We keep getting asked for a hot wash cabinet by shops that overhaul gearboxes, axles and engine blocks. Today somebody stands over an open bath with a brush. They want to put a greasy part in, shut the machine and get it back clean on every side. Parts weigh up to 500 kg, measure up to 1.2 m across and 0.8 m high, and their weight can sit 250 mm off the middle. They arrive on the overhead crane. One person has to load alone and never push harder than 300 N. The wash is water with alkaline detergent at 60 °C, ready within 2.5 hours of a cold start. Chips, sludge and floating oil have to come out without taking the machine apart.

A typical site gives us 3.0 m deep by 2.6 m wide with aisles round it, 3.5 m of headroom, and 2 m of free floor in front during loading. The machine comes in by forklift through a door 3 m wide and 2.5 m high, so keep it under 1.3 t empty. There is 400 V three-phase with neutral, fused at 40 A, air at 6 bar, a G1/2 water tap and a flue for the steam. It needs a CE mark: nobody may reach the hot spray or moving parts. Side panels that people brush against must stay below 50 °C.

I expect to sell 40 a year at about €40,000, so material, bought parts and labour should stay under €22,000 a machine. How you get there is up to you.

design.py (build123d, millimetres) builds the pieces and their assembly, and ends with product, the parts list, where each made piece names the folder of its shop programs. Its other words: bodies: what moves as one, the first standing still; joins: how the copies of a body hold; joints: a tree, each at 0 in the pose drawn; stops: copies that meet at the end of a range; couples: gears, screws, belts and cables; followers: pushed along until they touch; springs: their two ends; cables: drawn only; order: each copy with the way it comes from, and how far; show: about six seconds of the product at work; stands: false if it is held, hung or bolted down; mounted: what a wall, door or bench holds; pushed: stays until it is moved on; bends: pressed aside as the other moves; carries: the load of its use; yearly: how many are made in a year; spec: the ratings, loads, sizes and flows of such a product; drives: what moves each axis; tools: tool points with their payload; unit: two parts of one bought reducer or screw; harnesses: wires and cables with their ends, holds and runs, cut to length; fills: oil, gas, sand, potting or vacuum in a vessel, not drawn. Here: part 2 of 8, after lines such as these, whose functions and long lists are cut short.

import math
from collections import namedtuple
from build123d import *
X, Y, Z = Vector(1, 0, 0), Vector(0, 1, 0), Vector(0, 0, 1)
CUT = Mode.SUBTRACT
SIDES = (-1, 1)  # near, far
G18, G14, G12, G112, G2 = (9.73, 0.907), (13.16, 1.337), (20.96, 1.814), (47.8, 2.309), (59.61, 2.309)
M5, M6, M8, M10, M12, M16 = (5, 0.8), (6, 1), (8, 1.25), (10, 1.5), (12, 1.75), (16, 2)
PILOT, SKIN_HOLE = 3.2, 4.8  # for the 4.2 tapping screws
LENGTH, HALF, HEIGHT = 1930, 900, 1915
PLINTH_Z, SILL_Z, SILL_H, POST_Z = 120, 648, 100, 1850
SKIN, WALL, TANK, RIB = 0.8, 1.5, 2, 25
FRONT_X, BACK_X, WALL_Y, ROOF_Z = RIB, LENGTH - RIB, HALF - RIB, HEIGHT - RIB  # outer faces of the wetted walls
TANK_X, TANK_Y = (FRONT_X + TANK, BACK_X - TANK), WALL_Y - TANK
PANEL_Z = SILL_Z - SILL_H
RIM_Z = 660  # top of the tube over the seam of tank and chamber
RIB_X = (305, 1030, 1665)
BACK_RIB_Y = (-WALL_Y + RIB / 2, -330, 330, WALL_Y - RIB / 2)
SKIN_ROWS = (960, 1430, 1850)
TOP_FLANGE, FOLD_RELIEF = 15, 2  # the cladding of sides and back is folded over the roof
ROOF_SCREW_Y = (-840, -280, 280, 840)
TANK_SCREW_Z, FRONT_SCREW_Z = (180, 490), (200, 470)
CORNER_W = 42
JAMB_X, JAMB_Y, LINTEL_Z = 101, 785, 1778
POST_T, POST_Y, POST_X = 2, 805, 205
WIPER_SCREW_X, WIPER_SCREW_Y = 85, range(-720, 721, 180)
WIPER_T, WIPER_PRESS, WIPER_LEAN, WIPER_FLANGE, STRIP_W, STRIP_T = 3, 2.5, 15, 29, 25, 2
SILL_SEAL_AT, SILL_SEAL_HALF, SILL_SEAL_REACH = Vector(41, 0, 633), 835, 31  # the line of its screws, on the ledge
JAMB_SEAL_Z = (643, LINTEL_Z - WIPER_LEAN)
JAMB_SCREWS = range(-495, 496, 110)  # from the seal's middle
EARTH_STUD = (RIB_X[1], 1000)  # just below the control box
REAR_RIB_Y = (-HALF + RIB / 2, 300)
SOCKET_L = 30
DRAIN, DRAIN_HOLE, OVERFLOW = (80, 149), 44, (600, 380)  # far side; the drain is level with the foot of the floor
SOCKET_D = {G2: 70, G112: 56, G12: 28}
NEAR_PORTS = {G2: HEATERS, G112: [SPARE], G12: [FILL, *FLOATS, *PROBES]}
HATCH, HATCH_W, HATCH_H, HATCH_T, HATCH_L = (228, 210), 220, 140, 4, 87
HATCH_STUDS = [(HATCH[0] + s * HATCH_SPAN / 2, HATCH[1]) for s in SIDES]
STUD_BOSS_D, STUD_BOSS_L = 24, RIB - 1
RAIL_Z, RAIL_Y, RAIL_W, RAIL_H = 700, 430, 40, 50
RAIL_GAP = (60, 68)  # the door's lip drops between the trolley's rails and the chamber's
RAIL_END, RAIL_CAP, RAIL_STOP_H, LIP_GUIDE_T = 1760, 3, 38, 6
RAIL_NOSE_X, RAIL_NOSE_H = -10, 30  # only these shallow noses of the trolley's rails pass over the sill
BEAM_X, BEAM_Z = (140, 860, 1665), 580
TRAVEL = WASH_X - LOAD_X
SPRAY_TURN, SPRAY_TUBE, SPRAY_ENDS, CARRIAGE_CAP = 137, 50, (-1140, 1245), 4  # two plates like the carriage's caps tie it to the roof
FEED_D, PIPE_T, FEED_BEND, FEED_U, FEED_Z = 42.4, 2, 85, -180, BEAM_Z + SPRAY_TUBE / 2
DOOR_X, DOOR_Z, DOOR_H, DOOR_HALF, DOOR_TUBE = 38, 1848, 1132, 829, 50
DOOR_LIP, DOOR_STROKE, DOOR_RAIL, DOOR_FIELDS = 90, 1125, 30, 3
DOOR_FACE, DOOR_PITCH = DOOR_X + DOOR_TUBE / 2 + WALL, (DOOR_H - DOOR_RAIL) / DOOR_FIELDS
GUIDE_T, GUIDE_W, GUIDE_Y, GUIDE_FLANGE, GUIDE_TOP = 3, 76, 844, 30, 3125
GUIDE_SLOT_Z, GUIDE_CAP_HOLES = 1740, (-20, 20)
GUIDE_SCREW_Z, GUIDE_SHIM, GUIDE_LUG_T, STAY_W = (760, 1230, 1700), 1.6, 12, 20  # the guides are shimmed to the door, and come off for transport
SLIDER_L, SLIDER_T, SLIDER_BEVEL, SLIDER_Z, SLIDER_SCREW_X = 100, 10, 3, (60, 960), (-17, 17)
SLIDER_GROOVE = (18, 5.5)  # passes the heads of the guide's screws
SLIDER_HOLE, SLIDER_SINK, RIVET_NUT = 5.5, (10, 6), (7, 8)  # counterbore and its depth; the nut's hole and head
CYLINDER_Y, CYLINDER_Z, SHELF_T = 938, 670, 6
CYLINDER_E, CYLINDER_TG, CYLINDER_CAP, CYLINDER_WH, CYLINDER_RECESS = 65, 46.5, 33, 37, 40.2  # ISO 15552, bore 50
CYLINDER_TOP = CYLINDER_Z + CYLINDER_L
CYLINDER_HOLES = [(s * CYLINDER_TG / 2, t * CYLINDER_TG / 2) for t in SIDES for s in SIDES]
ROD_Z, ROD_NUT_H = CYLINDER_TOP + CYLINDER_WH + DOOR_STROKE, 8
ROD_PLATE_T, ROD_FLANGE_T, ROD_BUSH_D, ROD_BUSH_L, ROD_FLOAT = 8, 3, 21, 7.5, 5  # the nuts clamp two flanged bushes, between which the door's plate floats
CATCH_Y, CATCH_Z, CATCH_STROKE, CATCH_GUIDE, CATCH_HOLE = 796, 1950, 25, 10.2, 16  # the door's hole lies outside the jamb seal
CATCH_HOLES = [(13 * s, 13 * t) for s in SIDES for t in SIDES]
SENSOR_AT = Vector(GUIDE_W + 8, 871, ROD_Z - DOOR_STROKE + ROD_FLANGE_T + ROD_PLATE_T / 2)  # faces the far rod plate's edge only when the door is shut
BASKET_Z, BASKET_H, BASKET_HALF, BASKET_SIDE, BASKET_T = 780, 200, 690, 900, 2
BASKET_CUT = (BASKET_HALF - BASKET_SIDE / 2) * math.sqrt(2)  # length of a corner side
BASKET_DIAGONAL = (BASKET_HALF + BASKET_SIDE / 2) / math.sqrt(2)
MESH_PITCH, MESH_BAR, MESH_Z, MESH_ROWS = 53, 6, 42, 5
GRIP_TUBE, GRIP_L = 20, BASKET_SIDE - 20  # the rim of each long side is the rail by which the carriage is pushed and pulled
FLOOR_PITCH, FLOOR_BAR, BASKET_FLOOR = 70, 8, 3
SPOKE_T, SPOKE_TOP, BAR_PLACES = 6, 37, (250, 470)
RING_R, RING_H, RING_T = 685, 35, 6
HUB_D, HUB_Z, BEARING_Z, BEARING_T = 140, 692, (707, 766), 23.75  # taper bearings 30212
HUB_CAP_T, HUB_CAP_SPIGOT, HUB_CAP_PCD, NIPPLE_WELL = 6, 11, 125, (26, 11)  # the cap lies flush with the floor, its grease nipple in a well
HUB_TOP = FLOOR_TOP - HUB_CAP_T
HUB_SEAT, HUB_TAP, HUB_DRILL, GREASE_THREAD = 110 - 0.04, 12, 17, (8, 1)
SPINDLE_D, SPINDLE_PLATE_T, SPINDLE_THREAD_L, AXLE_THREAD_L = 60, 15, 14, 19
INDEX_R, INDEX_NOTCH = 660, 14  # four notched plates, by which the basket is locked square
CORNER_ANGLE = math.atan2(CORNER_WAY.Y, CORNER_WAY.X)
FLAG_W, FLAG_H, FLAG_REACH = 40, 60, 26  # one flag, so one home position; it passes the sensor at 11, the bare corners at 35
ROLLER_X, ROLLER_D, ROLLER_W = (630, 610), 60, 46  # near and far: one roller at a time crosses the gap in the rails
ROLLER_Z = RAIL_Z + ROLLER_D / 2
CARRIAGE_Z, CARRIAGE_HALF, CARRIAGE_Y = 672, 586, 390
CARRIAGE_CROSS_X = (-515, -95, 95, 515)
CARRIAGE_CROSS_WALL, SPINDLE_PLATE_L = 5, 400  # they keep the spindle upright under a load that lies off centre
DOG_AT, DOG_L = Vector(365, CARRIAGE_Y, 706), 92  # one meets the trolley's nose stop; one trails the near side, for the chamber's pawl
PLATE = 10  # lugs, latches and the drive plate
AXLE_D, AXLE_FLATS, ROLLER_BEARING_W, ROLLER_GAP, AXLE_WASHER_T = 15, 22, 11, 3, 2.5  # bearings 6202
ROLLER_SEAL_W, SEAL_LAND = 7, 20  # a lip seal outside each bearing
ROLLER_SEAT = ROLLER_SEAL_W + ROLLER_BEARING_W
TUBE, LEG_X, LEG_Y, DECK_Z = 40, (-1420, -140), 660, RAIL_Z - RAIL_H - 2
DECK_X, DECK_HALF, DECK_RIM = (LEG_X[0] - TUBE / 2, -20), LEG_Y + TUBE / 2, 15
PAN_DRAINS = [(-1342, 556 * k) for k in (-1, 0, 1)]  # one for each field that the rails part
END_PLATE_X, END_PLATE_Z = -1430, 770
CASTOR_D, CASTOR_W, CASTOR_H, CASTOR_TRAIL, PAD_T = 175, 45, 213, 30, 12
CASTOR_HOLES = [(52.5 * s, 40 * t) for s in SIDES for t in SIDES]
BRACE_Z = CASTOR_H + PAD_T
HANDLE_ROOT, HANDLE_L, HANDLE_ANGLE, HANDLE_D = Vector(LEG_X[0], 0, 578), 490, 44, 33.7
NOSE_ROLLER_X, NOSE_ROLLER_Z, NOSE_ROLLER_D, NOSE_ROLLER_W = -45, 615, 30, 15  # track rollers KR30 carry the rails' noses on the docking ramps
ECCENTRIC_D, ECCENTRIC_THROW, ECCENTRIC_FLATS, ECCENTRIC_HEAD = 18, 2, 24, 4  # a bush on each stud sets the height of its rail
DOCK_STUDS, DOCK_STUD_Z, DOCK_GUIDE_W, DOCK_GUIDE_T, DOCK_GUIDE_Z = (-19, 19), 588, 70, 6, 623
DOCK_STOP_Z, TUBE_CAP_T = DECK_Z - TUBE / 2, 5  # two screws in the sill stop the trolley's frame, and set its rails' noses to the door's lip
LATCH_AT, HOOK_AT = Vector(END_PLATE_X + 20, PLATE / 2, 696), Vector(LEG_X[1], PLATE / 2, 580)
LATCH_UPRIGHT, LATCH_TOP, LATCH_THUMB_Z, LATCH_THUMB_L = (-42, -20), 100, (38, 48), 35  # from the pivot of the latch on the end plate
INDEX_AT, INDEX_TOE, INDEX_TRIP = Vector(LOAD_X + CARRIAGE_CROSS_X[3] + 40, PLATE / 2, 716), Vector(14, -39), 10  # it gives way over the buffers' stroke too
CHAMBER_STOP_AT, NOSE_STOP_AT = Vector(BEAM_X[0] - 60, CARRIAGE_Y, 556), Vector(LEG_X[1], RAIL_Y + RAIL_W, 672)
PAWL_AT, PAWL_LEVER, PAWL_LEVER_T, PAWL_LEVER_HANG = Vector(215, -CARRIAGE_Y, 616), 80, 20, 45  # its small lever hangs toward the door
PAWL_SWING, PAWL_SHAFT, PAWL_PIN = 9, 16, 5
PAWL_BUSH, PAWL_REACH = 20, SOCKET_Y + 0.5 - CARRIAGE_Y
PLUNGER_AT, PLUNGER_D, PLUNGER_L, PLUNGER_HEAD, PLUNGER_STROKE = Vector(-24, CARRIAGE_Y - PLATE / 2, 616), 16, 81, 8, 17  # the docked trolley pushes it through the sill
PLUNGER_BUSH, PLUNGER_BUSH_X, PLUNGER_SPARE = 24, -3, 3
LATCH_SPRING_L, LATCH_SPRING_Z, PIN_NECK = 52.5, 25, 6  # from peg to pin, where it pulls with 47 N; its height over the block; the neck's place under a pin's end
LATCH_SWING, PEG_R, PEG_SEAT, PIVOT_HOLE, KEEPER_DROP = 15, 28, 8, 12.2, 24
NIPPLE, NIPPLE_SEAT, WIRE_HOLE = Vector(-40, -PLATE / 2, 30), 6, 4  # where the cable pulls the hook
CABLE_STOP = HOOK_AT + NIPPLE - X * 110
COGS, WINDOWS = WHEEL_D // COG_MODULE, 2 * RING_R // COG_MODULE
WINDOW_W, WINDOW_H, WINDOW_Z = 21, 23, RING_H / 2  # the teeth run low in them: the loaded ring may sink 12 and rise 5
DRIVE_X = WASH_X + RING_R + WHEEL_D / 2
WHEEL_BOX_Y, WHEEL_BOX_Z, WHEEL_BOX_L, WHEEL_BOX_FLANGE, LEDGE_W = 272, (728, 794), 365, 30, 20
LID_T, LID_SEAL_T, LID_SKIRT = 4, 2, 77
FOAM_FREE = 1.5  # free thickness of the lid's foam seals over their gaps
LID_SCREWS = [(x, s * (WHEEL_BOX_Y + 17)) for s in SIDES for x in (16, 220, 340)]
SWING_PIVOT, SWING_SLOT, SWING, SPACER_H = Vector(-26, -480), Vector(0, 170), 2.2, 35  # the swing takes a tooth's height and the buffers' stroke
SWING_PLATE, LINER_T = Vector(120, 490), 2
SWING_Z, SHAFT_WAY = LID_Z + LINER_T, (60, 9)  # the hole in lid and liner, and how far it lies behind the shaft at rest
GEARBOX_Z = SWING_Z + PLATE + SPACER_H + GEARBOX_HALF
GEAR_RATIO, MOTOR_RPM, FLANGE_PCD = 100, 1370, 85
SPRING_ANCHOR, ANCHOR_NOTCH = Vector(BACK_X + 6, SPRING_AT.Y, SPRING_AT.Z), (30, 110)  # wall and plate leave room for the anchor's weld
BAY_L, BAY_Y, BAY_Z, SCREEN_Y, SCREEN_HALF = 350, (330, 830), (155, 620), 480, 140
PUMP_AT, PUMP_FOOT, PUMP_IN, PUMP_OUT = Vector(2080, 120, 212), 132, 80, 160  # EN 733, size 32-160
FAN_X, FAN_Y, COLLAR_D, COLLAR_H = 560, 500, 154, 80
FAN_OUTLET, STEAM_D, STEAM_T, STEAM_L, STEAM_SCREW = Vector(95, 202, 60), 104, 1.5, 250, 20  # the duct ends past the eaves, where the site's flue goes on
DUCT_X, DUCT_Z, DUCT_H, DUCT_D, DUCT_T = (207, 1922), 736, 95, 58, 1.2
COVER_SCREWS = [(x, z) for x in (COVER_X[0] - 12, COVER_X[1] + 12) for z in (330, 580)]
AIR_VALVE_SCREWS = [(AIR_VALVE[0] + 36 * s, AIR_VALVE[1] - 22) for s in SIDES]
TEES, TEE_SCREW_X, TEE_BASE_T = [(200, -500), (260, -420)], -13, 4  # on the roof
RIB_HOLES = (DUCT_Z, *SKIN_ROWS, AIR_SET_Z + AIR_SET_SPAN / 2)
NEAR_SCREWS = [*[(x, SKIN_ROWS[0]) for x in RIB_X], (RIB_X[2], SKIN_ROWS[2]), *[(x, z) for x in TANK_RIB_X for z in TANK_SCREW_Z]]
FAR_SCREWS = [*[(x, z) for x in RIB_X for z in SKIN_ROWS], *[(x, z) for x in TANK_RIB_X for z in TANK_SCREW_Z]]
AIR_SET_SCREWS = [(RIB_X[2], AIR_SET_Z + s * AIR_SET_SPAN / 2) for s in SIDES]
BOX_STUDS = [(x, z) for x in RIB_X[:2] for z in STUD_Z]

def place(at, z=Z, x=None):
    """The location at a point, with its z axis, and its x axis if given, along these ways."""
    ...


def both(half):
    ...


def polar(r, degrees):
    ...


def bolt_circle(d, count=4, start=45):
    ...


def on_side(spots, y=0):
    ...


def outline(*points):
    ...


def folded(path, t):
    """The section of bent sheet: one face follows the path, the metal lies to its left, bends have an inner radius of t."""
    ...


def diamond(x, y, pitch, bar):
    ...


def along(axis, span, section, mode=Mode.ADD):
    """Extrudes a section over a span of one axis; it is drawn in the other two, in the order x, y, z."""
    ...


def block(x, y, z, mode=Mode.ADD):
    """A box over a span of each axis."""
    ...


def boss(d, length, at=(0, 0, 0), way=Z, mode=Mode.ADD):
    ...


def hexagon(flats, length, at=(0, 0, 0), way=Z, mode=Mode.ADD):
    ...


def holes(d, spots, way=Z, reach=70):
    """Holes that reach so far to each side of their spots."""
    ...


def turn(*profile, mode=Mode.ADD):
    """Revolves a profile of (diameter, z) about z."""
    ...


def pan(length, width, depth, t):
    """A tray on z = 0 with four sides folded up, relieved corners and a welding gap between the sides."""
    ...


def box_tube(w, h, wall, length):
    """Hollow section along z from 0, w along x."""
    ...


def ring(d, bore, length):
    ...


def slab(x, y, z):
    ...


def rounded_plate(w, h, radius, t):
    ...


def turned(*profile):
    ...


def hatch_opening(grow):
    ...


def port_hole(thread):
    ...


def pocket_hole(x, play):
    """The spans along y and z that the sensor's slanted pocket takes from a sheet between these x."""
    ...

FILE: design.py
def door_seal(half, screws):
    """A rubber profile whose thin lip leans on the door, and is pressed on by the spray. The open door's own lip stays on it."""
    back, tip = STRIP_W / 2, DOOR_FACE - WIPER_PRESS - WIPER_SCREW_X
    with BuildPart() as seal:
        along("y", both(half), outline((back, 0), (-back - 1, 0), (tip, 1.2 - WIPER_LEAN), (tip + 1.6, -WIPER_LEAN), (-back - 0.6, -WIPER_T), (back, -WIPER_T)))
        holes(SKIN_HOLE, [(0, y) for y in screws])
    return seal.part


def seal_strip(half, screws):
    with BuildPart() as strip:
        with BuildSketch():
            RectangleRounded(STRIP_W, 2 * half, 2)
        extrude(amount=-STRIP_T)
        holes(SKIN_HOLE, [(0, y) for y in screws])
    return strip.part


def make_lintel_wiper():
    return door_seal(JAMB_Y, WIPER_SCREW_Y)


def make_wiper_strip():
    return seal_strip(JAMB_Y - 6, WIPER_SCREW_Y)


def make_jamb_seal():
    return door_seal((JAMB_SEAL_Z[1] - JAMB_SEAL_Z[0]) / 2, JAMB_SCREWS)


def make_jamb_strip():
    return seal_strip((JAMB_SEAL_Z[1] - JAMB_SEAL_Z[0]) / 2, JAMB_SCREWS)


def make_sill_ledge():
    with BuildPart() as ledge:
        block((TANK_X[0] - SILL_SEAL_AT.X, STRIP_W / 2), both(SILL_SEAL_HALF), (-TANK, 0))
        holes(PILOT, [(0, y) for y in WIPER_SCREW_Y])
    return ledge.part


def make_sill_seal():
    """The shut door's lip bends its free edge down."""
    with BuildPart() as seal:
        block((TANK_X[0] - SILL_SEAL_AT.X, SILL_SEAL_REACH), both(SILL_SEAL_HALF), (0, WIPER_T))
        holes(SKIN_HOLE, [(0, y) for y in WIPER_SCREW_Y])
    return seal.part


def make_wall_rib():
    with BuildPart() as rib:
        add(box_tube(RIB, RIB, 1.5, ROOF_Z - RIM_Z))
        holes(PILOT, [(RIB / 2, 0, z - RIM_Z) for z in RIB_HOLES], X, 5)
    return rib.part


def make_roof_rib():
    with BuildPart() as rib:
        add(box_tube(RIB, RIB, 1.5, 2 * HALF))
        holes(PILOT, [(RIB / 2, 0, HALF + y) for y in ROOF_SCREW_Y], X, 5)
    return rib.part


def make_steam_collar():
    with BuildPart() as collar:
        add(ring(COLLAR_D, COLLAR_D - 4, COLLAR_H))
        holes(PILOT, [(0, 0, COLLAR_H - 20)], X, COLLAR_D)
    return collar.part


def make_steam_duct():
    with BuildPart() as duct:
        add(ring(STEAM_D, STEAM_D - 2 * STEAM_T, STEAM_L))
        holes(PILOT, [Z * STEAM_SCREW], X)
    return duct.part


# ---------------------------------------------------------------- Insulation


def wall_mat(first, last, bottom=RIM_Z):
    """Fills the field between two ribs, whose middles are given."""
    return slab(both((last - first - RIB) / 2 - 3), (0, RIB - 1), (bottom + 3, ROOF_Z))


def make_jamb_wall_mat():
    return wall_mat(JAMB_X - RIB / 2, RIB_X[0])


def make_front_wall_mat():
    return wall_mat(*RIB_X[:2])


def make_rear_wall_mat():
    return wall_mat(*RIB_X[1:])


def make_end_wall_mat():
    return wall_mat(RIB_X[2], LENGTH)


def make_outer_back_mat():
    return wall_mat(*BACK_RIB_Y[:2])


def make_far_back_mat():
    with BuildPart() as mat:
        block((0, RIB - 1), (BACK_RIB_Y[2] + RIB / 2 + 3, BACK_RIB_Y[3] - RIB / 2 - 3), (RIM_Z + 3, ROOF_Z))
        block((0, RIB), *pocket_hole((BACK_X, LENGTH + 30), 2), CUT)
    return mat.part


def make_middle_back_mat():
    return wall_mat(*BACK_RIB_Y[1:3], bottom=GEARBOX_Z + 120)


def roof_mat(first, last):
    return slab((first + 16, last - 16), both(HALF - 1), (0, RIB - 1))


def make_lintel_roof_mat():
    return roof_mat(JAMB_X - 12, RIB_X[0])


def make_front_roof_mat():
    with BuildPart() as mat:
        add(roof_mat(*RIB_X[:2]))
        holes(COLLAR_D + 6, [(FAN_X, FAN_Y)])
    return mat.part


def make_rear_roof_mat():
    return roof_mat(*RIB_X[1:])


def make_end_roof_mat():
    return roof_mat(RIB_X[2], LENGTH + 12)


def tank_mat(side, ports):
    with BuildPart() as mat:
        block((TANK_X[0] + 3, TANK_X[1] - RIB - 3), (0, side * (RIB - 1)), (PLINTH_Z + 3, RIM_Z - RIB - 3))
        for thread, spots in ports.items():
            holes(SOCKET_D[thread] + 6, on_side(spots), Y)
    return mat.part


def make_near_tank_mat():
    with BuildPart() as mat:
        add(tank_mat(-1, NEAR_PORTS))
        block((HATCH_STUDS[0][0] - 15, HATCH_STUDS[1][0] + 15), both(RIB), (0, HATCH[1] + HATCH_H / 2 + 3), CUT)
        block((PAWL_AT.X - 20, PAWL_AT.X + 20), both(RIB), (PAWL_AT.Z - 20, RIM_Z), CUT)
    return mat.part


def drain_notch():
    half = SOCKET_D[G112] / 2 + 4
    block((DRAIN[0] - half, DRAIN[0] + half), both(RIB), (0, DRAIN[1] + half), CUT)


def make_far_tank_mat():
    with BuildPart() as mat:
        add(tank_mat(1, {G112: [OVERFLOW]}))
        drain_notch()
    return mat.part


def make_front_mat():
    return slab((1 - RIB, 0), both(WALL_Y - 3), (PLINTH_Z + 3, PANEL_Z - 3))


def rear_sheet(x, y, z):
    """Covers the tank's back beside the service bay; a corner is cut away for the delivery pipe."""
    with BuildPart() as sheet:
        block(x, y, z)
        block(x, (PUMP_AT.Y - 30, y[1]), (FEED_Z - 30, z[1]), CUT)
    return sheet.part


def make_rear_mat():
    return rear_sheet((0, RIB - 1), (REAR_RIB_Y[0] + 15.5, REAR_RIB_Y[1] - 16), (PLINTH_Z + 3, SILL_Z))


# ---------------------------------------------------------------- Cladding


def mount_holes(sheet):
    """For the screws of the tie mounts on a sheet."""
    with Locations(*[PLACES[sheet][0].inverse() * p for on, p in SCREWED_TIES if on == sheet]):
        Cylinder(PILOT / 2, 10, mode=CUT)


def side_cladding(side, ports, screws):
    """Cut back round the door post; its flange laps the roof."""
    top = HEIGHT + SKIN
    with BuildPart() as sheet:
        along("y", (0, side * SKIN), outline((0, PLINTH_Z), (LENGTH, PLINTH_Z), (LENGTH, HEIGHT), (JAMB_X, HEIGHT), (JAMB_X, POST_Z + 1),
                                             (POST_X + 1, POST_Z + 1), (POST_X + 1, SILL_Z - 1), (0, SILL_Z - 1)))
        along("x", (JAMB_X, LENGTH - FOLD_RELIEF), folded([(0, POST_Z + 1), (0, top), (-side * TOP_FLANGE, top)][::-side], SKIN))
        block((FRONT_X - 3, FRONT_X + 5), both(SKIN), (SILL_Z - 83, SILL_Z), CUT)  # for the shelf's gusset
        for thread, spots in ports.items():
            holes(SOCKET_D[thread] + 2, on_side(spots), Y)
        holes(SKIN_HOLE, on_side(screws), Y)
    return sheet.part


def make_near_cladding():
    with BuildPart() as sheet:
        add(side_cladding(-1, NEAR_PORTS, [*NEAR_SCREWS, *AIR_SET_SCREWS, *[(x, DUCT_Z) for x in RIB_X]]))
        along("y", both(SKIN), hatch_opening(1), CUT)
        holes(STUD_BOSS_D + 2, on_side(HATCH_STUDS), Y)
        holes(12, on_side([*BOX_STUDS, EARTH_STUD]), Y)
        holes(PILOT, on_side(COVER_SCREWS + AIR_VALVE_SCREWS), Y)
        holes(34, [(PAWL_AT.X, 0, PAWL_AT.Z)], Y)
        mount_holes("Near cladding")
    return sheet.part


def make_far_cladding():
    with BuildPart() as sheet:
        add(side_cladding(1, {G112: [OVERFLOW]}, FAR_SCREWS))
        drain_notch()
    return sheet.part


def make_back_cladding():
    with BuildPart() as sheet:
        block((0, SKIN), both(HALF + SKIN), (SILL_Z, HEIGHT))
        along("y", both(HALF - TOP_FLANGE - FOLD_RELIEF), folded([(-TOP_FLANGE, HEIGHT + SKIN), (0, HEIGHT + SKIN), (0, SILL_Z)], SKIN))
        block((0, SKIN), both(BACK_RIB_Y[2] - 20), (SILL_Z, GEARBOX_Z + 120), CUT)  # round the drive
        block((0, SKIN), *pocket_hole((LENGTH, LENGTH + 30), 2), CUT)
        holes(SKIN_HOLE, [(0, y, z) for y in BACK_RIB_Y for z in SKIN_ROWS], X)
        mount_holes("Back cladding")
    return sheet.part


def make_roof_cladding():
    with BuildPart() as sheet:
        along("y", both(HALF - FOLD_RELIEF), folded([(LENGTH - FOLD_RELIEF, SKIN), (JAMB_X, SKIN), (JAMB_X, -RIB)], SKIN))
        holes(COLLAR_D + 2, [(FAN_X, FAN_Y)])
        holes(SKIN_HOLE, [(x, y) for x in RIB_X for y in ROOF_SCREW_Y])
        holes(PILOT, [(x + TEE_SCREW_X, y) for x, y in TEES])
        mount_holes("Roof cladding")
    return sheet.part


def make_front_panel():
    with BuildPart() as sheet:
        block((-SKIN, 0), both(HALF), (PLINTH_Z, PANEL_Z))
        holes(SKIN_HOLE, [(0, s * (HALF - RIB / 2), z) for s in SIDES for z in FRONT_SCREW_Z], X)
    return sheet.part


def make_corner_strip():
    """Clamps an end of the front panel; y counts outward from its screws."""
    half, middle = (PANEL_Z - PLINTH_Z) / 2 - 1, sum(FRONT_SCREW_Z) / 2
    with BuildPart() as strip:
        block((-WALL, 0), (RIB / 2 - CORNER_W, RIB / 2), both(half))
        holes(SKIN_HOLE, [(0, 0, z - middle) for z in FRONT_SCREW_Z], X)
    return strip.part


def make_rear_panel():
    with BuildPart() as sheet:
        add(rear_sheet((0, SKIN), (-HALF - SKIN, BAY_Y[0] - 5), (PLINTH_Z, SILL_Z)))
        holes(SKIN_HOLE, [(0, y, z) for y in REAR_RIB_Y for z in FRONT_SCREW_Z], X)
        mount_holes("Rear panel")
    return sheet.part


# ---------------------------------------------------------------- Door posts, guides and cylinder mounts


def make_door_post():
    """The far one stands on its head."""
    with BuildPart() as post:
        along("z", (0, POST_Z - SILL_Z), folded([(-POST_T, HALF - POST_Y), (-POST_T, -POST_T), (POST_X, -POST_T)], POST_T))
        mount_holes("Near post")
    return post.part


def make_post_floor():
    return slab((TANK_X[0], JAMB_X), both((TANK_Y - GUIDE_Y) / 2), (-TANK, 0))


def make_door_guide():
    """A channel whose web is slit from the top for the door's lifting arm."""
    height, half = GUIDE_TOP - SILL_Z, GUIDE_W / 2
    with BuildPart() as guide:
        along("z", (0, height), folded([(-half, GUIDE_FLANGE), (-half, 0), (half, 0), (half, GUIDE_FLANGE)], GUIDE_T))
        block(both(6), (0, GUIDE_T), (GUIDE_SLOT_Z - SILL_Z, height), CUT)
        holes(6.6, [(x, 0, height - 20) for x in GUIDE_CAP_HOLES], Y)
        holes(9, [(0, 0, z - SILL_Z) for z in GUIDE_SCREW_Z], Y)
    return guide.part


def make_guide_lug():
    """Ties the door post to the jamb, and carries the guide."""
    with BuildPart() as lug:
        block((0, JAMB_X), both(GUIDE_LUG_T / 2), both(15))
        holes(M8[0], [(DOOR_X, 0)], Y)
    return lug.part


def make_guide_cap():
    with BuildPart() as cap:
        block(both(32), both(20), (0, 4))
        fillet(cap.edges().filter_by(Axis.Z), 4)
        holes(6.6, [(x, 0) for x in GUIDE_CAP_HOLES])
    return cap.part


def make_guide_stay():
    return box_tube(STAY_W, RIB, 1.5, GUIDE_TOP - SILL_Z)


def make_cylinder_shelf():
    with BuildPart() as shelf:
        block((-DOOR_X, 65), both(CYLINDER_Y - HALF - POST_T), (0, SHELF_T))
        fillet(shelf.edges().filter_by(Axis.Z), 3)
        holes(9, CYLINDER_HOLES)
    return shelf.part


def make_shelf_gusset():
    with BuildPart() as gusset:
        along("y", both(2), outline((0, 0), (70, 0), (70, -10), (10, -80), (0, -80)))
    return gusset.part


def make_cylinder_foot():
    with BuildPart() as foot:  # ISO 15552 mounting 50
        with BuildSketch():
            RectangleRounded(CYLINDER_E, CYLINDER_E, 6)
        extrude(amount=CYLINDER_Z - SILL_Z - SHELF_T)
        holes(CYLINDER_RECESS, [(0, 0)])
        holes(9, CYLINDER_HOLES)
    return foot.part


def make_near_head_bracket():
    """Ties the cylinder's head to the guide; the cylinder's collar enters from the side."""
    inner, outer, front = CYLINDER_Y - GUIDE_Y, -8, -DOOR_X - POST_T
    with BuildPart() as bracket:
        along("y", (outer, inner), folded([(34, 4), (front, 4), (front, POST_Z - CYLINDER_TOP)], 4))
        along("x", (front, 0), outline((outer, -22), (40, POST_Z - CYLINDER_TOP), (outer, POST_Z - CYLINDER_TOP)), CUT)
        block((-12, 34), (36, inner), (0, 4), CUT)  # way of the lifting arm
        holes(41, [(0, 0)])
        block(both(20.5), (outer, 0), (0, 4), CUT)
        holes(9, CYLINDER_HOLES[2:])
    return bracket.part


def make_far_head_bracket():
    with BuildPart() as bracket:
        mirror(make_near_head_bracket(), Plane.XZ)
    return bracket.part


def make_sensor_bracket():
    with BuildPart() as bracket:
        block((GUIDE_Y - SENSOR_AT.Y, 20), both(20), (-4, 0))
        holes(18.5, [(0, 0)])  # sensor M18
    return bracket.part


def make_catch_plate():
    with BuildPart() as plate:
        block((-25, GUIDE_Y - RIB - CATCH_Y), both(25), (0, PLATE))
        holes(CATCH_GUIDE, [(0, 0)])
        holes(5.5, CATCH_HOLES)
    return plate.part


# ---------------------------------------------------------------- Door


def make_door_stile():
    with BuildPart() as stile:
        add(box_tube(DOOR_TUBE, DOOR_TUBE, 2, DOOR_H))
        with Locations(*[place((x, -DOOR_TUBE / 2, z), -Y) for z in SLIDER_Z for x in SLIDER_SCREW_X]):
            CounterSinkHole(RIVET_NUT[0] / 2, RIVET_NUT[1] / 2, 5, 90)
        holes(CATCH_HOLE, [(-DOOR_TUBE / 2, DOOR_HALF - DOOR_TUBE / 2 - CATCH_Y, CATCH_Z - DOOR_Z)], X, 5)  # for the drop catch; the outer skin covers the near stile's
    return stile.part


def make_door_rail():
    return box_tube(DOOR_TUBE, DOOR_RAIL, 1.5, 2 * (DOOR_HALF - DOOR_TUBE))


def make_outer_door_skin():
    return slab((-SKIN, 0), both(DOOR_HALF - 4), (0, DOOR_H))


def make_inner_door_skin():
    with BuildPart() as skin:
        block((0, WALL), both(DOOR_HALF - 4), (0, DOOR_H))
        holes(CATCH_HOLE, [(0, CATCH_Y, CATCH_Z - DOOR_Z)], X)
    return skin.part


def make_door_mat():
    return slab((1 - RIB, 0), both(DOOR_HALF - DOOR_TUBE - 30), (DOOR_RAIL + 15, DOOR_PITCH - 15))


def make_door_lip():
    """Carries the inner skin's face on down to the seal behind the sill, and leads the runoff into the tank."""
    with BuildPart() as lip:
        along("y", both(DOOR_HALF - 4), folded([(0, -DOOR_LIP), (0, 0), (-26, 0)], 2))
    return lip.part


def make_door_slider():
    """Short, with both screws at one height, so that it grows freely in the heat."""
    with BuildPart() as slider:
        block(both(GUIDE_W / 2 - GUIDE_T - 1), (-SLIDER_T, 0), both(SLIDER_L / 2))
        chamfer(slider.faces().sort_by(Axis.Y)[0].edges(), SLIDER_BEVEL)
        block(both(SLIDER_GROOVE[0] / 2), (-SLIDER_T, SLIDER_GROOVE[1] - SLIDER_T), both(SLIDER_L / 2), CUT)
        with Locations(*[place((x, -SLIDER_T, 0), -Y) for x in SLIDER_SCREW_X]):
            CounterBoreHole(SLIDER_HOLE / 2, SLIDER_SINK[0] / 2, SLIDER_SINK[1])
    return slider.part


def make_lifting_arm():
    """From the door's edge through the guide's slit, and up beside the cylinder."""
    top = ROD_Z + ROD_FLANGE_T - DOOR_Z - DOOR_H
    with BuildPart() as arm:
        along("x", both(4), outline((0, -100), (40, -100), (58, -80), (58, top), (24, top), (24, -5), (0, -5)))
        holes(16, [(0, 38, -30)], X)  # for a sling
    return arm.part


def make_rod_plate():
    with BuildPart() as plate:
        block(both(20), (0, CYLINDER_Y - DOOR_HALF - 24), (0, ROD_PLATE_T))
        fillet(plate.edges().filter_by(Axis.Z), 4)
        boss(56, ROD_PLATE_T)
        holes(ROD_BUSH_D + 2 * ROD_FLOAT, [(0, 0)])
    return plate.part


def make_rod_bush():
    """Two meet in the rod plate's hole, one from each side."""
    bore = M16[0] + 0.5
    return turned((bore, 0), (ROD_BUSH_D + 28, 0), (ROD_BUSH_D + 28, ROD_FLANGE_T), (ROD_BUSH_D, ROD_FLANGE_T), (ROD_BUSH_D, ROD_BUSH_L), (bore, ROD_BUSH_L))


# ---------------------------------------------------------------- Basket


def basket_side(length, columns):
    """A mesh wall with a top rail folded inward; its window is so many half pitches wide."""
    step, half = MESH_PITCH / 2, length / 2 - 3
    with BuildPart() as side:
        along("x", both(half), folded([(15, BASKET_H), (0, BASKET_H), (0, 0)], BASKET_T))
        for s in SIDES:
            block((s * half, s * (half - 5)), (0, 15), (BASKET_H - 2 * BASKET_T, BASKET_H), CUT)
        with BuildSketch(Plane.XZ):
            add([Face(diamond((i - columns / 2) * step, MESH_Z + j * step, MESH_PITCH, MESH_BAR))
                 for i in range(columns + 1) for j in range(MESH_ROWS + 1) if (i + j) % 2])
            with Locations((0, MESH_Z)):
                Rectangle(columns * step, MESH_ROWS * step, align=(Align.CENTER, Align.MIN), mode=Mode.INTERSECT)
        extrude(amount=BASKET_T, both=True, mode=CUT)
    return side.part


def make_long_basket_side():
    return basket_side(BASKET_SIDE, 32)


def make_short_basket_side():
    return basket_side(BASKET_CUT, 11)


def make_basket_corner():
    with BuildPart() as corner:
        along("z", (0, BASKET_H), folded([polar(22, 112.5), (0, 0), polar(22, -112.5)], BASKET_T))
    return corner.part


def make_basket_grip():
    return box_tube(GRIP_TUBE, GRIP_TUBE, 1.5, GRIP_L)


def make_sensor_flag():
    """Straddles one corner, square to the sensor, and stands so far out that the sensor sees nothing else."""
    half = FLAG_W / 2
    long, short = [BASKET_T / math.cos(lean) - (half - BASKET_T) * math.tan(lean) for lean in (CORNER_ANGLE, math.pi / 4 - CORNER_ANGLE)]
    with BuildPart() as flag:
        along("z", both(FLAG_H / 2), folded([(long, -half), (FLAG_REACH, -half), (FLAG_REACH, half), (short, half)], BASKET_T))
    return flag.part


def make_basket_floor():
    flat, diagonal, step = BASKET_HALF - BASKET_T, (BASKET_DIAGONAL - BASKET_T) * math.sqrt(2), FLOOR_PITCH / 2
    rim = [Vector(flat, s * (diagonal - flat)).rotate(Axis.Z, a) for a in range(0, 360, 90) for s in SIDES]
    count = int(flat / step) - 1
    grid = [(i * step, j * step) for i in range(-count, count + 1) for j in range(-count, count + 1) if (i + j) % 2]
    openings = [diamond(x, y, FLOOR_PITCH, FLOOR_BAR) for x, y in grid if HUB_D + step < abs(x) + abs(y) < diagonal - 1.5 * step]
    with BuildPart() as floor:
        along("z", (0, BASKET_FLOOR), Face(Wire.make_polygon(rim), openings))
        holes(HUB_D + 1, [(0, 0)])
    return floor.part


def spoke(reach):
    with BuildPart() as bar:
        along("y", both(SPOKE_T / 2), outline((HUB_D / 2, -RING_H), (RING_R - 45, 0), (reach, 0), (reach, SPOKE_TOP), (HUB_D / 2, SPOKE_TOP)))
    return bar.part


def make_short_spoke():
    return spoke(BASKET_HALF - BASKET_T)


def make_long_spoke():
    return spoke(BASKET_DIAGONAL - BASKET_T)


def cross_bar(distance):
    """Flat 30 x 5 on edge, mitred between two spokes at this distance from the axis."""
    angle = math.radians(22.5)
    inner, outer = [(distance + x) * math.tan(angle) - SPOKE_T / 2 / math.cos(angle) for x in (0, 5)]
    with BuildPart() as bar:
        along("z", (-30, 0), outline((0, -inner), (5, -outer), (5, outer), (0, inner)))
    return bar.part


def make_inner_cross_bar():
    return cross_bar(BAR_PLACES[0])


def make_outer_cross_bar():
    return cross_bar(BAR_PLACES[1])


def make_drive_ring():
    """Its seam lies at +y, between two windows."""
    with BuildPart() as band:
        add(ring(2 * RING_R, 2 * (RING_R - RING_T), RING_H))
        with Locations(Z * WINDOW_Z):
            with PolarLocations(RING_R - RING_T / 2, WINDOWS, -90):
                Box(2 * RING_T, WINDOW_W, WINDOW_H, mode=CUT)
    return band.part


def make_index_plate():
    """Straddles a short spoke; its ramps lead the index latch into its notch."""
    side = [(SPOKE_T / 2 + 0.1, 0), (SPOKE_T / 2 + 0.1, 20), (20, 20), (70, 0), (70, -14), (12, -32), (INDEX_NOTCH / 2, -32), (INDEX_NOTCH / 2, -14)]
    with BuildPart() as plate:
        along("x", both(SPOKE_T / 2), outline(*side, *[(-y, z) for y, z in side[::-1]]))
    return plate.part


def make_basket_hub():
    """Housing seats 110 for two bearings 30212 and the seal; grease enters from the cap and passes both."""
    low, high, top = BEARING_Z[0] + BEARING_T - HUB_Z, BEARING_Z[1] - HUB_Z, HUB_TOP - HUB_Z
    screws = [(x, y, top) for x, y in bolt_circle(HUB_CAP_PCD)]
    with BuildPart() as hub:
        turn((112, 0), (HUB_D - 2, 0), (HUB_D, 1), (HUB_D, top), (112, top), (HUB_SEAT, top - 1), (HUB_SEAT, high), (100, high), (100, low), (HUB_SEAT, low), (HUB_SEAT, 1))
        holes(M5[0], screws, Z, HUB_TAP)
        holes(M5[0] - M5[1], screws, Z, HUB_DRILL - 1)
    return hub.part


def make_hub_cap():
    """Screwed down on flange sealant; it comes off for setting the bearings."""
    spigot, well, floor, nipple = HUB_SEAT - 0.16, NIPPLE_WELL[0], HUB_CAP_T - NIPPLE_WELL[1], GREASE_THREAD[0]
    with BuildPart() as cap:
        turn((nipple, -HUB_CAP_SPIGOT), (108, -HUB_CAP_SPIGOT), (spigot, 1 - HUB_CAP_SPIGOT), (spigot, 0), (HUB_D, 0), (HUB_D, HUB_CAP_T - 1), (HUB_D - 2, HUB_CAP_T),
             (well, HUB_CAP_T), (well, floor), (nipple + 1, floor), (nipple, floor - 0.5))
        with Locations(*[(x, y, HUB_CAP_T) for x, y in bolt_circle(HUB_CAP_PCD)]):
            CounterSinkHole(2.75, 5.6, counter_sink_angle=90)
    return cap.part


# ---------------------------------------------------------------- Carriage


def make_carriage_side():
    return box_tube(40, 60, 3, 2 * CARRIAGE_HALF)


def make_carriage_cap():
    return rounded_plate(40, 60, 4.5, CARRIAGE_CAP)


def make_carriage_cross_tube():
    return box_tube(40, 60, CARRIAGE_CROSS_WALL, 2 * (CARRIAGE_Y - 40))


def make_carriage_dog():
    return slab((0, 25), (0, DOG_L), (0, 20))


def make_spindle_plate():
    with BuildPart() as plate:
        block(both(CARRIAGE_CROSS_X[2] - 20), both(SPINDLE_PLATE_L / 2), (0, SPINDLE_PLATE_T))
        holes(SPINDLE_D + 0.2, [(0, 0)])
    return plate.part


def make_spindle():
    """Seal land 80, bearing seats 60 with an eased root, thread M60 x 2."""
    shoulder, top, d = BEARING_Z[0] - CARRIAGE_Z, BEARING_Z[1] + 36 - CARRIAGE_Z, SPINDLE_D
    return turned((0, 0), (d - 4, 0), (d, 2), (d, SPINDLE_PLATE_T), (80, SPINDLE_PLATE_T), (80, shoulder - 3), (77, shoulder),
                  (d + 2, shoulder), (d, shoulder + 1.4), (d, top - 1), (d - 2, top), (0, top))


def make_roller_lug():
    low = CARRIAGE_Z - ROLLER_Z
    with BuildPart() as lug:
        along("y", both(PLATE / 2), outline((-110, low + 6), (-20, low + 6), (20, -20), (20, 12), (12, 20), (-20, 20), (-44, -4), (-110, -4)))
        holes(AXLE_D, [(0, 0, 0)], Y)
    return lug.part


def make_roller():
    """Flanged, with housing seats for two bearings 6202 and their seals."""
    seat, low, high = 35 - 0.02, ROLLER_SEAT, ROLLER_W - ROLLER_SEAT
    return turned((36, 0), (72, 0), (74, 1), (74, 4), (ROLLER_D, 6), (ROLLER_D, ROLLER_W - 1), (ROLLER_D - 2, ROLLER_W), (36, ROLLER_W),
                  (seat, ROLLER_W - 0.5), (seat, high), (30, high), (30, low), (seat, low), (seat, 0.5))


def make_roller_axle():
    """Its journal runs on into the lug, so that the thread M12 only clamps; the outer seal runs on the land under its head."""
    journal, shoulder, tip, land, head = AXLE_D - 0.01, 1 - ROLLER_GAP - PLATE, -33, ROLLER_W - ROLLER_SEAL_W, ROLLER_W + 1
    with BuildPart() as axle:
        turn((0, tip), (9.6, tip), (12, tip + 1.2), (12, shoulder), (14, shoulder), (journal, shoulder + 0.8), (journal, land),
             (SEAL_LAND - 1, land), (SEAL_LAND, land + 1.5), (SEAL_LAND, head), (0, head))
        hexagon(AXLE_FLATS, 5, Z * head)
    return axle.part


def make_roller_spacer():
    """The inner seal runs on one; another, between the bearings, keeps the nut's force off the balls."""
    return ring(SEAL_LAND, AXLE_D + 0.2, ROLLER_GAP + ROLLER_SEAL_W)


def make_keeper():
    with BuildPart() as keeper:
        block((-70, 0), both(30), (0, 8))
        block((-55, -12), both(9), (0, 8), CUT)
    return keeper.part


# ---------------------------------------------------------------- Latches

# Each lever's seat on its block, its range in degrees, and the way from the block's peg to its spring pin
Latch = namedtuple("Latch", "piece seat range spring")
LATCHES = {
    "latch": Latch("Trolley latch", place(LATCH_AT, -Y), (0, LATCH_SWING), 145),
    "hook": Latch("Docking hook", place(HOOK_AT, -Y), (0, LATCH_SWING), 50),
    "index": Latch("Index latch", place(INDEX_AT, -Y), (-30, 0), -20),
    "chamber stop": Latch("Chamber stop", place(CHAMBER_STOP_AT, -Y), (-3, 14), -127),
    "nose stop": Latch("Nose stop", place(NOSE_STOP_AT, Y, -X), (-2, 6), None),
    "pawl": Latch("Chamber pawl", place(PAWL_AT, Y, -X), (0, PAWL_SWING), 137),
}
SPRUNG = [name for name in LATCHES if LATCHES[name].spring]


def spring_pin_at(name):
    return X * PEG_R + Vector(polar(LATCH_SPRING_L, LATCHES[name].spring))

def make_latch_block():
    with BuildPart() as lug:
        block((-20, 40), (-20, 28), (-20, 0))
        holes(10, [(0, 0)])  # M10
        holes(PEG_SEAT, [(PEG_R, 0)])
    return lug.part


def latch(name, *points, pivot=PIVOT_HOLE):
    """A plate on a pivot; the block's peg runs in its curved slot and stops it both ways."""
    low, high = LATCHES[name].range
    with BuildPart() as plate:
        along("z", (0, PLATE), outline(*points))
        fillet(plate.edges().filter_by(Axis.Z), 2)
        holes(pivot, [(0, 0)])
        if name in SPRUNG:
            holes(PEG_SEAT, [spring_pin_at(name)])
        with BuildSketch():
            SlotArc(Edge.make_three_point_arc(*[polar(PEG_R, -angle) for angle in (low, (low + high) / 2, high)]), 8.3)
        extrude(amount=PLATE, dir=Z, mode=CUT)
    return plate.part


HOOK_NOSE = [(45, -20), (55, -12), (91, -12), (85, -28), (92, -28), (134, -10), (134, 4)]  # undercut, so that a pull draws it in; lead-in 23 degrees


def make_trolley_latch():
    """Its upright is pulled back, or the thumb piece pressed down; its nose leaves the buffers their stroke."""
    nose = [(45, -20), (55, -12), (106, -12), (100, -28), (107, -28), (140, -11), (140, 4)]  # undercut; lead-in 27 degrees
    (outer, inner), (low, high) = LATCH_UPRIGHT, LATCH_THUMB_Z
    upright = [(inner, 42), (inner, LATCH_TOP), (outer, LATCH_TOP)]
    thumb = [(outer, high), (outer - LATCH_THUMB_L, high), (outer - LATCH_THUMB_L, low), (outer, low)]
    return latch("latch", (outer, -20), *nose, (45, 14), (14, 14), (-4, 42), *upright, *thumb)


def make_docking_hook():
    with BuildPart() as hook:
        add(latch("hook", (-20, -20), *HOOK_NOSE, (80, 10), (69, 48), (54, 48), (40, 14), (-30, 14), (-30, 40), (-50, 40), (-50, 0)))
        holes(NIPPLE_SEAT, [(NIPPLE.X, NIPPLE.Z)])
        boss(WIRE_HOLE, 20, (NIPPLE.X, NIPPLE.Z, PLATE / 2), -X, CUT)
    return hook.part


def make_cable_stop():
    with BuildPart() as stop:
        along("y", both(12.5), folded([(30, DECK_Z - CABLE_STOP.Z), (0, DECK_Z - CABLE_STOP.Z), (0, -12)], 3))
        holes(6, [(0, 0, 0)], X)  # M6
    return stop.part


def make_index_latch():
    """Its tooth locks the basket square, until the pin in its toe meets the striker at the end of the carriage's way."""
    with BuildPart() as lock:
        add(latch("index", (-15, -8), (6, -47), (23, -47), (29, -18), (60, -18), (70, -27), (85, -27), (113, 10), (113, 42), (97, 42), (97, 14),
                  (50, 14), (36, 28), (10, 28), (-15, 14)))
        holes(PEG_SEAT, [INDEX_TOE])
    return lock.part


def make_index_striker():
    face = INDEX_AT.X + INDEX_TOE.X + PEG_SEAT / 2 + TRAVEL - INDEX_TRIP - BEAM_X[2]
    with BuildPart() as striker:
        along("y", both(PLATE / 2), outline((-20, -50), (-20, 20), (face + 13, 70), (face + 13, 110), (face, 110), (face, 0), (-35, -50)))
    return striker.part


def make_nose_stop():
    """With no sill under its heavy heel, its nose rises before the carriage's dog."""
    return latch("nose stop", (-198, 2), (-152, -24), (-138, -24), (-128, -4), (-30, -4), (-15, -14), (42, -14), (60, 10), (180, 10), (180, 28), (-170, 28), (-198, 14))


def make_chamber_stop():
    """Springs up behind the carriage unless the docked trolley holds it down by the plunger."""
    return latch("chamber stop", (-15, -52), (8, -52), (33, -18), (37, -5), (37, 36), (114, 84), (120, 108), (50, 100), (5, 68), (-15, 68))


def make_plunger():
    d, end = PLUNGER_D - 0.3, PLUNGER_L + PLUNGER_HEAD
    return turned((0, 0), (d - 2, 0), (d, 1), (d, PLUNGER_L), (22, PLUNGER_L), (22, end - 4), (6, end), (0, end))


def make_plunger_bush():
    return ring(PLUNGER_BUSH - 0.1, PLUNGER_D, PLUNGER_AT.X + PLUNGER_L - PLUNGER_STROKE - PLUNGER_BUSH_X)


def make_pawl_block():
    with BuildPart() as lug:
        block((-20, 40), (-20, 48), (-20, 0))
        holes(PAWL_BUSH, [(0, 0)])
        holes(PEG_SEAT, [(PEG_R, 0)])
    return lug.part


def make_chamber_pawl():
    """Its nose springs up behind the carriage's trailing dog; the lever outside the tank lowers it."""
    return latch("pawl", (45, -18), (45, 16), (5, 46), (-25, 46), (-50, 36), (-141, 68), (-150, 45), (-20, -18), pivot=PAWL_SHAFT)


def make_pawl_shaft():
    with BuildPart() as shaft:
        boss(PAWL_SHAFT, PLATE + PAWL_REACH + PAWL_LEVER_T + 2, Z * PLATE, -Z)
        holes(PAWL_PIN, [Z * -(PAWL_REACH + PAWL_LEVER_T / 2)], Y)
    return shaft.part


def make_pawl_sleeve():
    """Takes the shaft through the tank's side, in a bush and a seal."""
    seat = 26 - 0.04
    return turned((PAWL_BUSH, 0), (32, 0), (32, SOCKET_L), (27, SOCKET_L), (seat, SOCKET_L - 1), (seat, SOCKET_L - 8), (PAWL_BUSH, SOCKET_L - 8))


# ---------------------------------------------------------------- Trolley


def make_trolley_leg():
    return box_tube(TUBE, TUBE, 2, DECK_Z - TUBE - BRACE_Z)


def make_trolley_brace():
    return box_tube(TUBE, TUBE, 2, LEG_X[1] - LEG_X[0] - TUBE)


def make_trolley_side():
    return box_tube(TUBE, TUBE, 2, DECK_X[1] - DECK_X[0] - 2 * TUBE_CAP_T)


def make_trolley_cross_tube():
    return box_tube(TUBE, TUBE, 2, 2 * LEG_Y - TUBE)


def make_tube_cap():
    return rounded_plate(TUBE - 1, TUBE - 1, 3, TUBE_CAP_T)


def make_castor_pad():
    with BuildPart() as pad:
        with BuildSketch():
            RectangleRounded(140, 110, 10)
        extrude(amount=PAD_T)
        holes(10, CASTOR_HOLES)  # M10 on 105 x 80
    return pad.part


def make_drip_pan():
    half = (DECK_X[1] - DECK_X[0]) / 2
    with BuildPart() as tray:
        pan(2 * half, 2 * DECK_HALF, DECK_RIM, 2)
        for s in SIDES:  # the rails run out over the sill
            block((half - 4, half), (s * (RAIL_Y - 21), s * (RAIL_Y + 21)), (0, DECK_RIM), CUT)
        block((half - 4, half), (RAIL_Y, NOSE_STOP_AT.Y + PLATE + 4), (0, DECK_RIM), CUT)  # and so does the nose stop
        holes(port_hole(G12), [(x - sum(DECK_X) / 2, y) for x, y in PAN_DRAINS])
    return tray.part


def make_trolley_rail():
    return box_tube(RAIL_W, RAIL_H, 3, RAIL_NOSE_X - RAIL_CAP - END_PLATE_X)


def make_rail_nose():
    return slab(both(RAIL_W / 2), both(RAIL_NOSE_H / 2), (0, RAIL_GAP[0] - RAIL_NOSE_X))


def make_end_plate():
    height = END_PLATE_Z - RAIL_Z + RAIL_H
    with BuildPart() as plate:
        block((-4, 0), both(RAIL_Y + 30), (0, height))
        fillet(plate.edges().filter_by(Axis.X).group_by(Axis.Z)[-1], 4)
        block((-4, 0), both(PLATE / 2 + 2), (14, height), CUT)  # for the latch
        block((-4, 0), (-32, 0), (60, height), CUT)  # and its spring
    return plate.part


def make_handle_arm():
    """Its root is cut to stand plumb on the leg."""
    slant = 20 * math.tan(math.radians(HANDLE_ANGLE))
    with BuildPart() as arm:
        along("z", both(PLATE / 2), outline((-slant, -20), (HANDLE_L + 20, -20), (HANDLE_L + 20, 20), (slant, 20)))
        fillet(arm.edges().filter_by(Axis.Z), 4)
    return arm.part


def make_handle_bar():
    return ring(HANDLE_D, HANDLE_D - 4, 2 * DECK_HALF)


def make_docking_guide():
    """Set to the trolley's frame by its slots; it centres the trolley before the nose rollers reach their ramps."""
    top, half = DOCK_GUIDE_Z - DOCK_STUD_Z, DOCK_GUIDE_W / 2
    side = [(-40, half), (-175, half - 3), (-235, half - 25)]
    with BuildPart() as guide:
        along("z", (top - DOCK_GUIDE_T, top), outline(*side, *[(x, -y) for x, y in side[::-1]]))
        fillet(guide.edges().filter_by(Axis.Z).group_by(Axis.X)[0], 8)
        along("y", both(half), folded([(0, -18), (0, top), (-40, top)], DOCK_GUIDE_T))
        with BuildSketch(Plane.YZ):
            with Locations(*[(y, 0) for y in DOCK_STUDS]):
                SlotOverall(15, 9)
        extrude(amount=-DOCK_GUIDE_T, mode=CUT)
    return guide.part


def make_docking_ramp():
    """Lifts the nose of a trolley that stands up to 10 low to the level of the chamber's rails, at last by 1 in 35."""
    top = NOSE_ROLLER_Z - NOSE_ROLLER_D / 2
    with BuildPart() as ramp:
        along("y", both(7.5), outline((0, PANEL_Z), (0, SILL_Z - 4), (-12, SILL_Z - 4), (-18, top), (-50, top), (-155, top - 3), (-195, top - 10), (-195, top - 20), (-40, PANEL_Z)))
    return ramp.part


def make_nose_lug():
    top = DECK_Z - NOSE_ROLLER_Z
    with BuildPart() as lug:
        along("y", both(PLATE / 2), outline((-43, top), (-15, -7), (-7, -13), (7, -13), (15, -7), (22, top)))
        holes(ECCENTRIC_D, [(0, 0, 0)], Y)
    return lug.part


def make_nose_eccentric():
    """Turned with a spanner, and then clamped by the stud's nut."""
    with BuildPart() as bush:
        hexagon(ECCENTRIC_FLATS, ECCENTRIC_HEAD)
        boss(ECCENTRIC_D - 0.05, PLATE - 0.5, way=-Z)
        holes(M12[0], [(ECCENTRIC_THROW, 0)])
    return bush.part


# ---------------------------------------------------------------- Basket drive


def make_wheel_box():
    side, edge, depth = WHEEL_BOX_Y, WHEEL_BOX_Y + WHEEL_BOX_FLANGE, WHEEL_BOX_Z[1] - WHEEL_BOX_Z[0] - TANK
    with BuildPart() as box:
        along("x", (0, WHEEL_BOX_L), folded([(-edge, depth), (-side, depth), (-side, 0), (side, 0), (side, depth), (edge, depth)], TANK))
        holes(6.6, [(x, y, depth) for x, y in LID_SCREWS])
    return box.part


def make_wheel_box_gusset():
    drop = WHEEL_BOX_Z[0] - SILL_Z - 4
    with BuildPart() as gusset:
        along("y", both(1.5), outline((0, 0), (0, -drop), (20, -drop), (240, -10), (240, 0)))
    return gusset.part


def make_wheel_box_ledge():
    """Carries the lid's seal along the chamber's wall."""
    return slab((0, LEDGE_W), both(WHEEL_BOX_Y - TANK), (-6, 0))


def make_wheel_box_seal():
    with BuildPart() as seal:
        block((0, WHEEL_BOX_L), both(WHEEL_BOX_Y + WHEEL_BOX_FLANGE), (0, FOAM_FREE * LID_SEAL_T))
        block((LEDGE_W, WHEEL_BOX_L), both(WHEEL_BOX_Y + TANK), (0, FOAM_FREE * LID_SEAL_T), CUT)
        holes(6.6, LID_SCREWS)
    return seal.part


def swing_arm(root, width):
    """The outline of an arm from a root at this y out to the drive plate's pivot."""
    x, y = SWING_PIVOT.X, SWING_PIVOT.Y
    return outline((x - 18, root), (x - 18, y - 10), (x - 8, y - 20), (x + 8, y - 20), (x + 18, y - 10), (x - 18 + width, root))


def make_drive_lid():
    end, shaft = WHEEL_BOX_L + 2 * LID_T, DRIVE_X - BACK_X
    with BuildPart() as lid:
        along("y", both(WHEEL_BOX_Y + WHEEL_BOX_FLANGE), folded([(end, -LID_SKIRT), (end, 0), (0, 0)], LID_T))
        along("z", (-LID_T, 0), Pos(shaft, 0) * swing_arm(-WHEEL_BOX_Y - WHEEL_BOX_FLANGE, 120))
        holes(6.6, LID_SCREWS)
        holes(SHAFT_WAY[0], [(shaft + SHAFT_WAY[1], 0)])
        holes(10.2, [X * shaft + SWING_PIVOT, X * shaft + SWING_SLOT])
    return lid.part


def make_lid_gasket():
    return slab((-FOAM_FREE * LID_T, 0), both(WHEEL_BOX_Y + 8), (-LID_SKIRT, -2 * LID_T))


def swing_blank(t):
    with BuildPart() as blank:
        with BuildSketch():
            RectangleRounded(SWING_PLATE.X, SWING_PLATE.Y, 10)
            with Locations((-SWING_PLATE.X / 2, SWING_PLATE.Y / 2)):
                RectangleRounded(*ANCHOR_NOTCH, 5, mode=CUT)
        extrude(amount=t)
        along("z", (0, t), swing_arm(-SWING_PLATE.Y / 2, 80))
    return blank.part


def make_slide_liner():
    """The drive plate slides on it; both shoulder screws pass through it."""
    with BuildPart() as liner:
        add(swing_blank(LINER_T))
        holes(SHAFT_WAY[0], [(SHAFT_WAY[1], 0)])
        holes(PIVOT_HOLE, [SWING_PIVOT, SWING_SLOT])
    return liner.part


def make_drive_plate():
    arc = [SWING_PIVOT + (SWING_SLOT - SWING_PIVOT).rotate(Axis.Z, SWING * k / 2) for k in range(3)]
    with BuildPart() as plate:
        add(swing_blank(PLATE))
        with BuildSketch():
            SlotArc(Edge.make_three_point_arc(*arc), 12.4)
        extrude(amount=PLATE, dir=Z, mode=CUT)
        holes(37, [(0, 0)])
        holes(PIVOT_HOLE, [SWING_PIVOT])
        with Locations(*[place(spot, -Z) for spot in bolt_circle(FLANGE_PCD)]):
            CounterSinkHole(4.5, 9, counter_sink_angle=90)
    return plate.part


def make_gearbox_spacer():
    """A seal at its foot keeps the steam from the gearbox."""
    seat = 52 - 0.04
    with BuildPart() as spacer:  # worm box 050: spigot 70, four M8 on 85
        turn((53, 0), (104, 0), (105, 0.5), (105, SPACER_H - 0.5), (104, SPACER_H), (71.1, SPACER_H), (70.1, SPACER_H - 0.5),
             (70.1, 10), (46, 10), (46, 7), (seat, 7), (seat, 1))
        holes(9, bolt_circle(FLANGE_PCD))
    return spacer.part
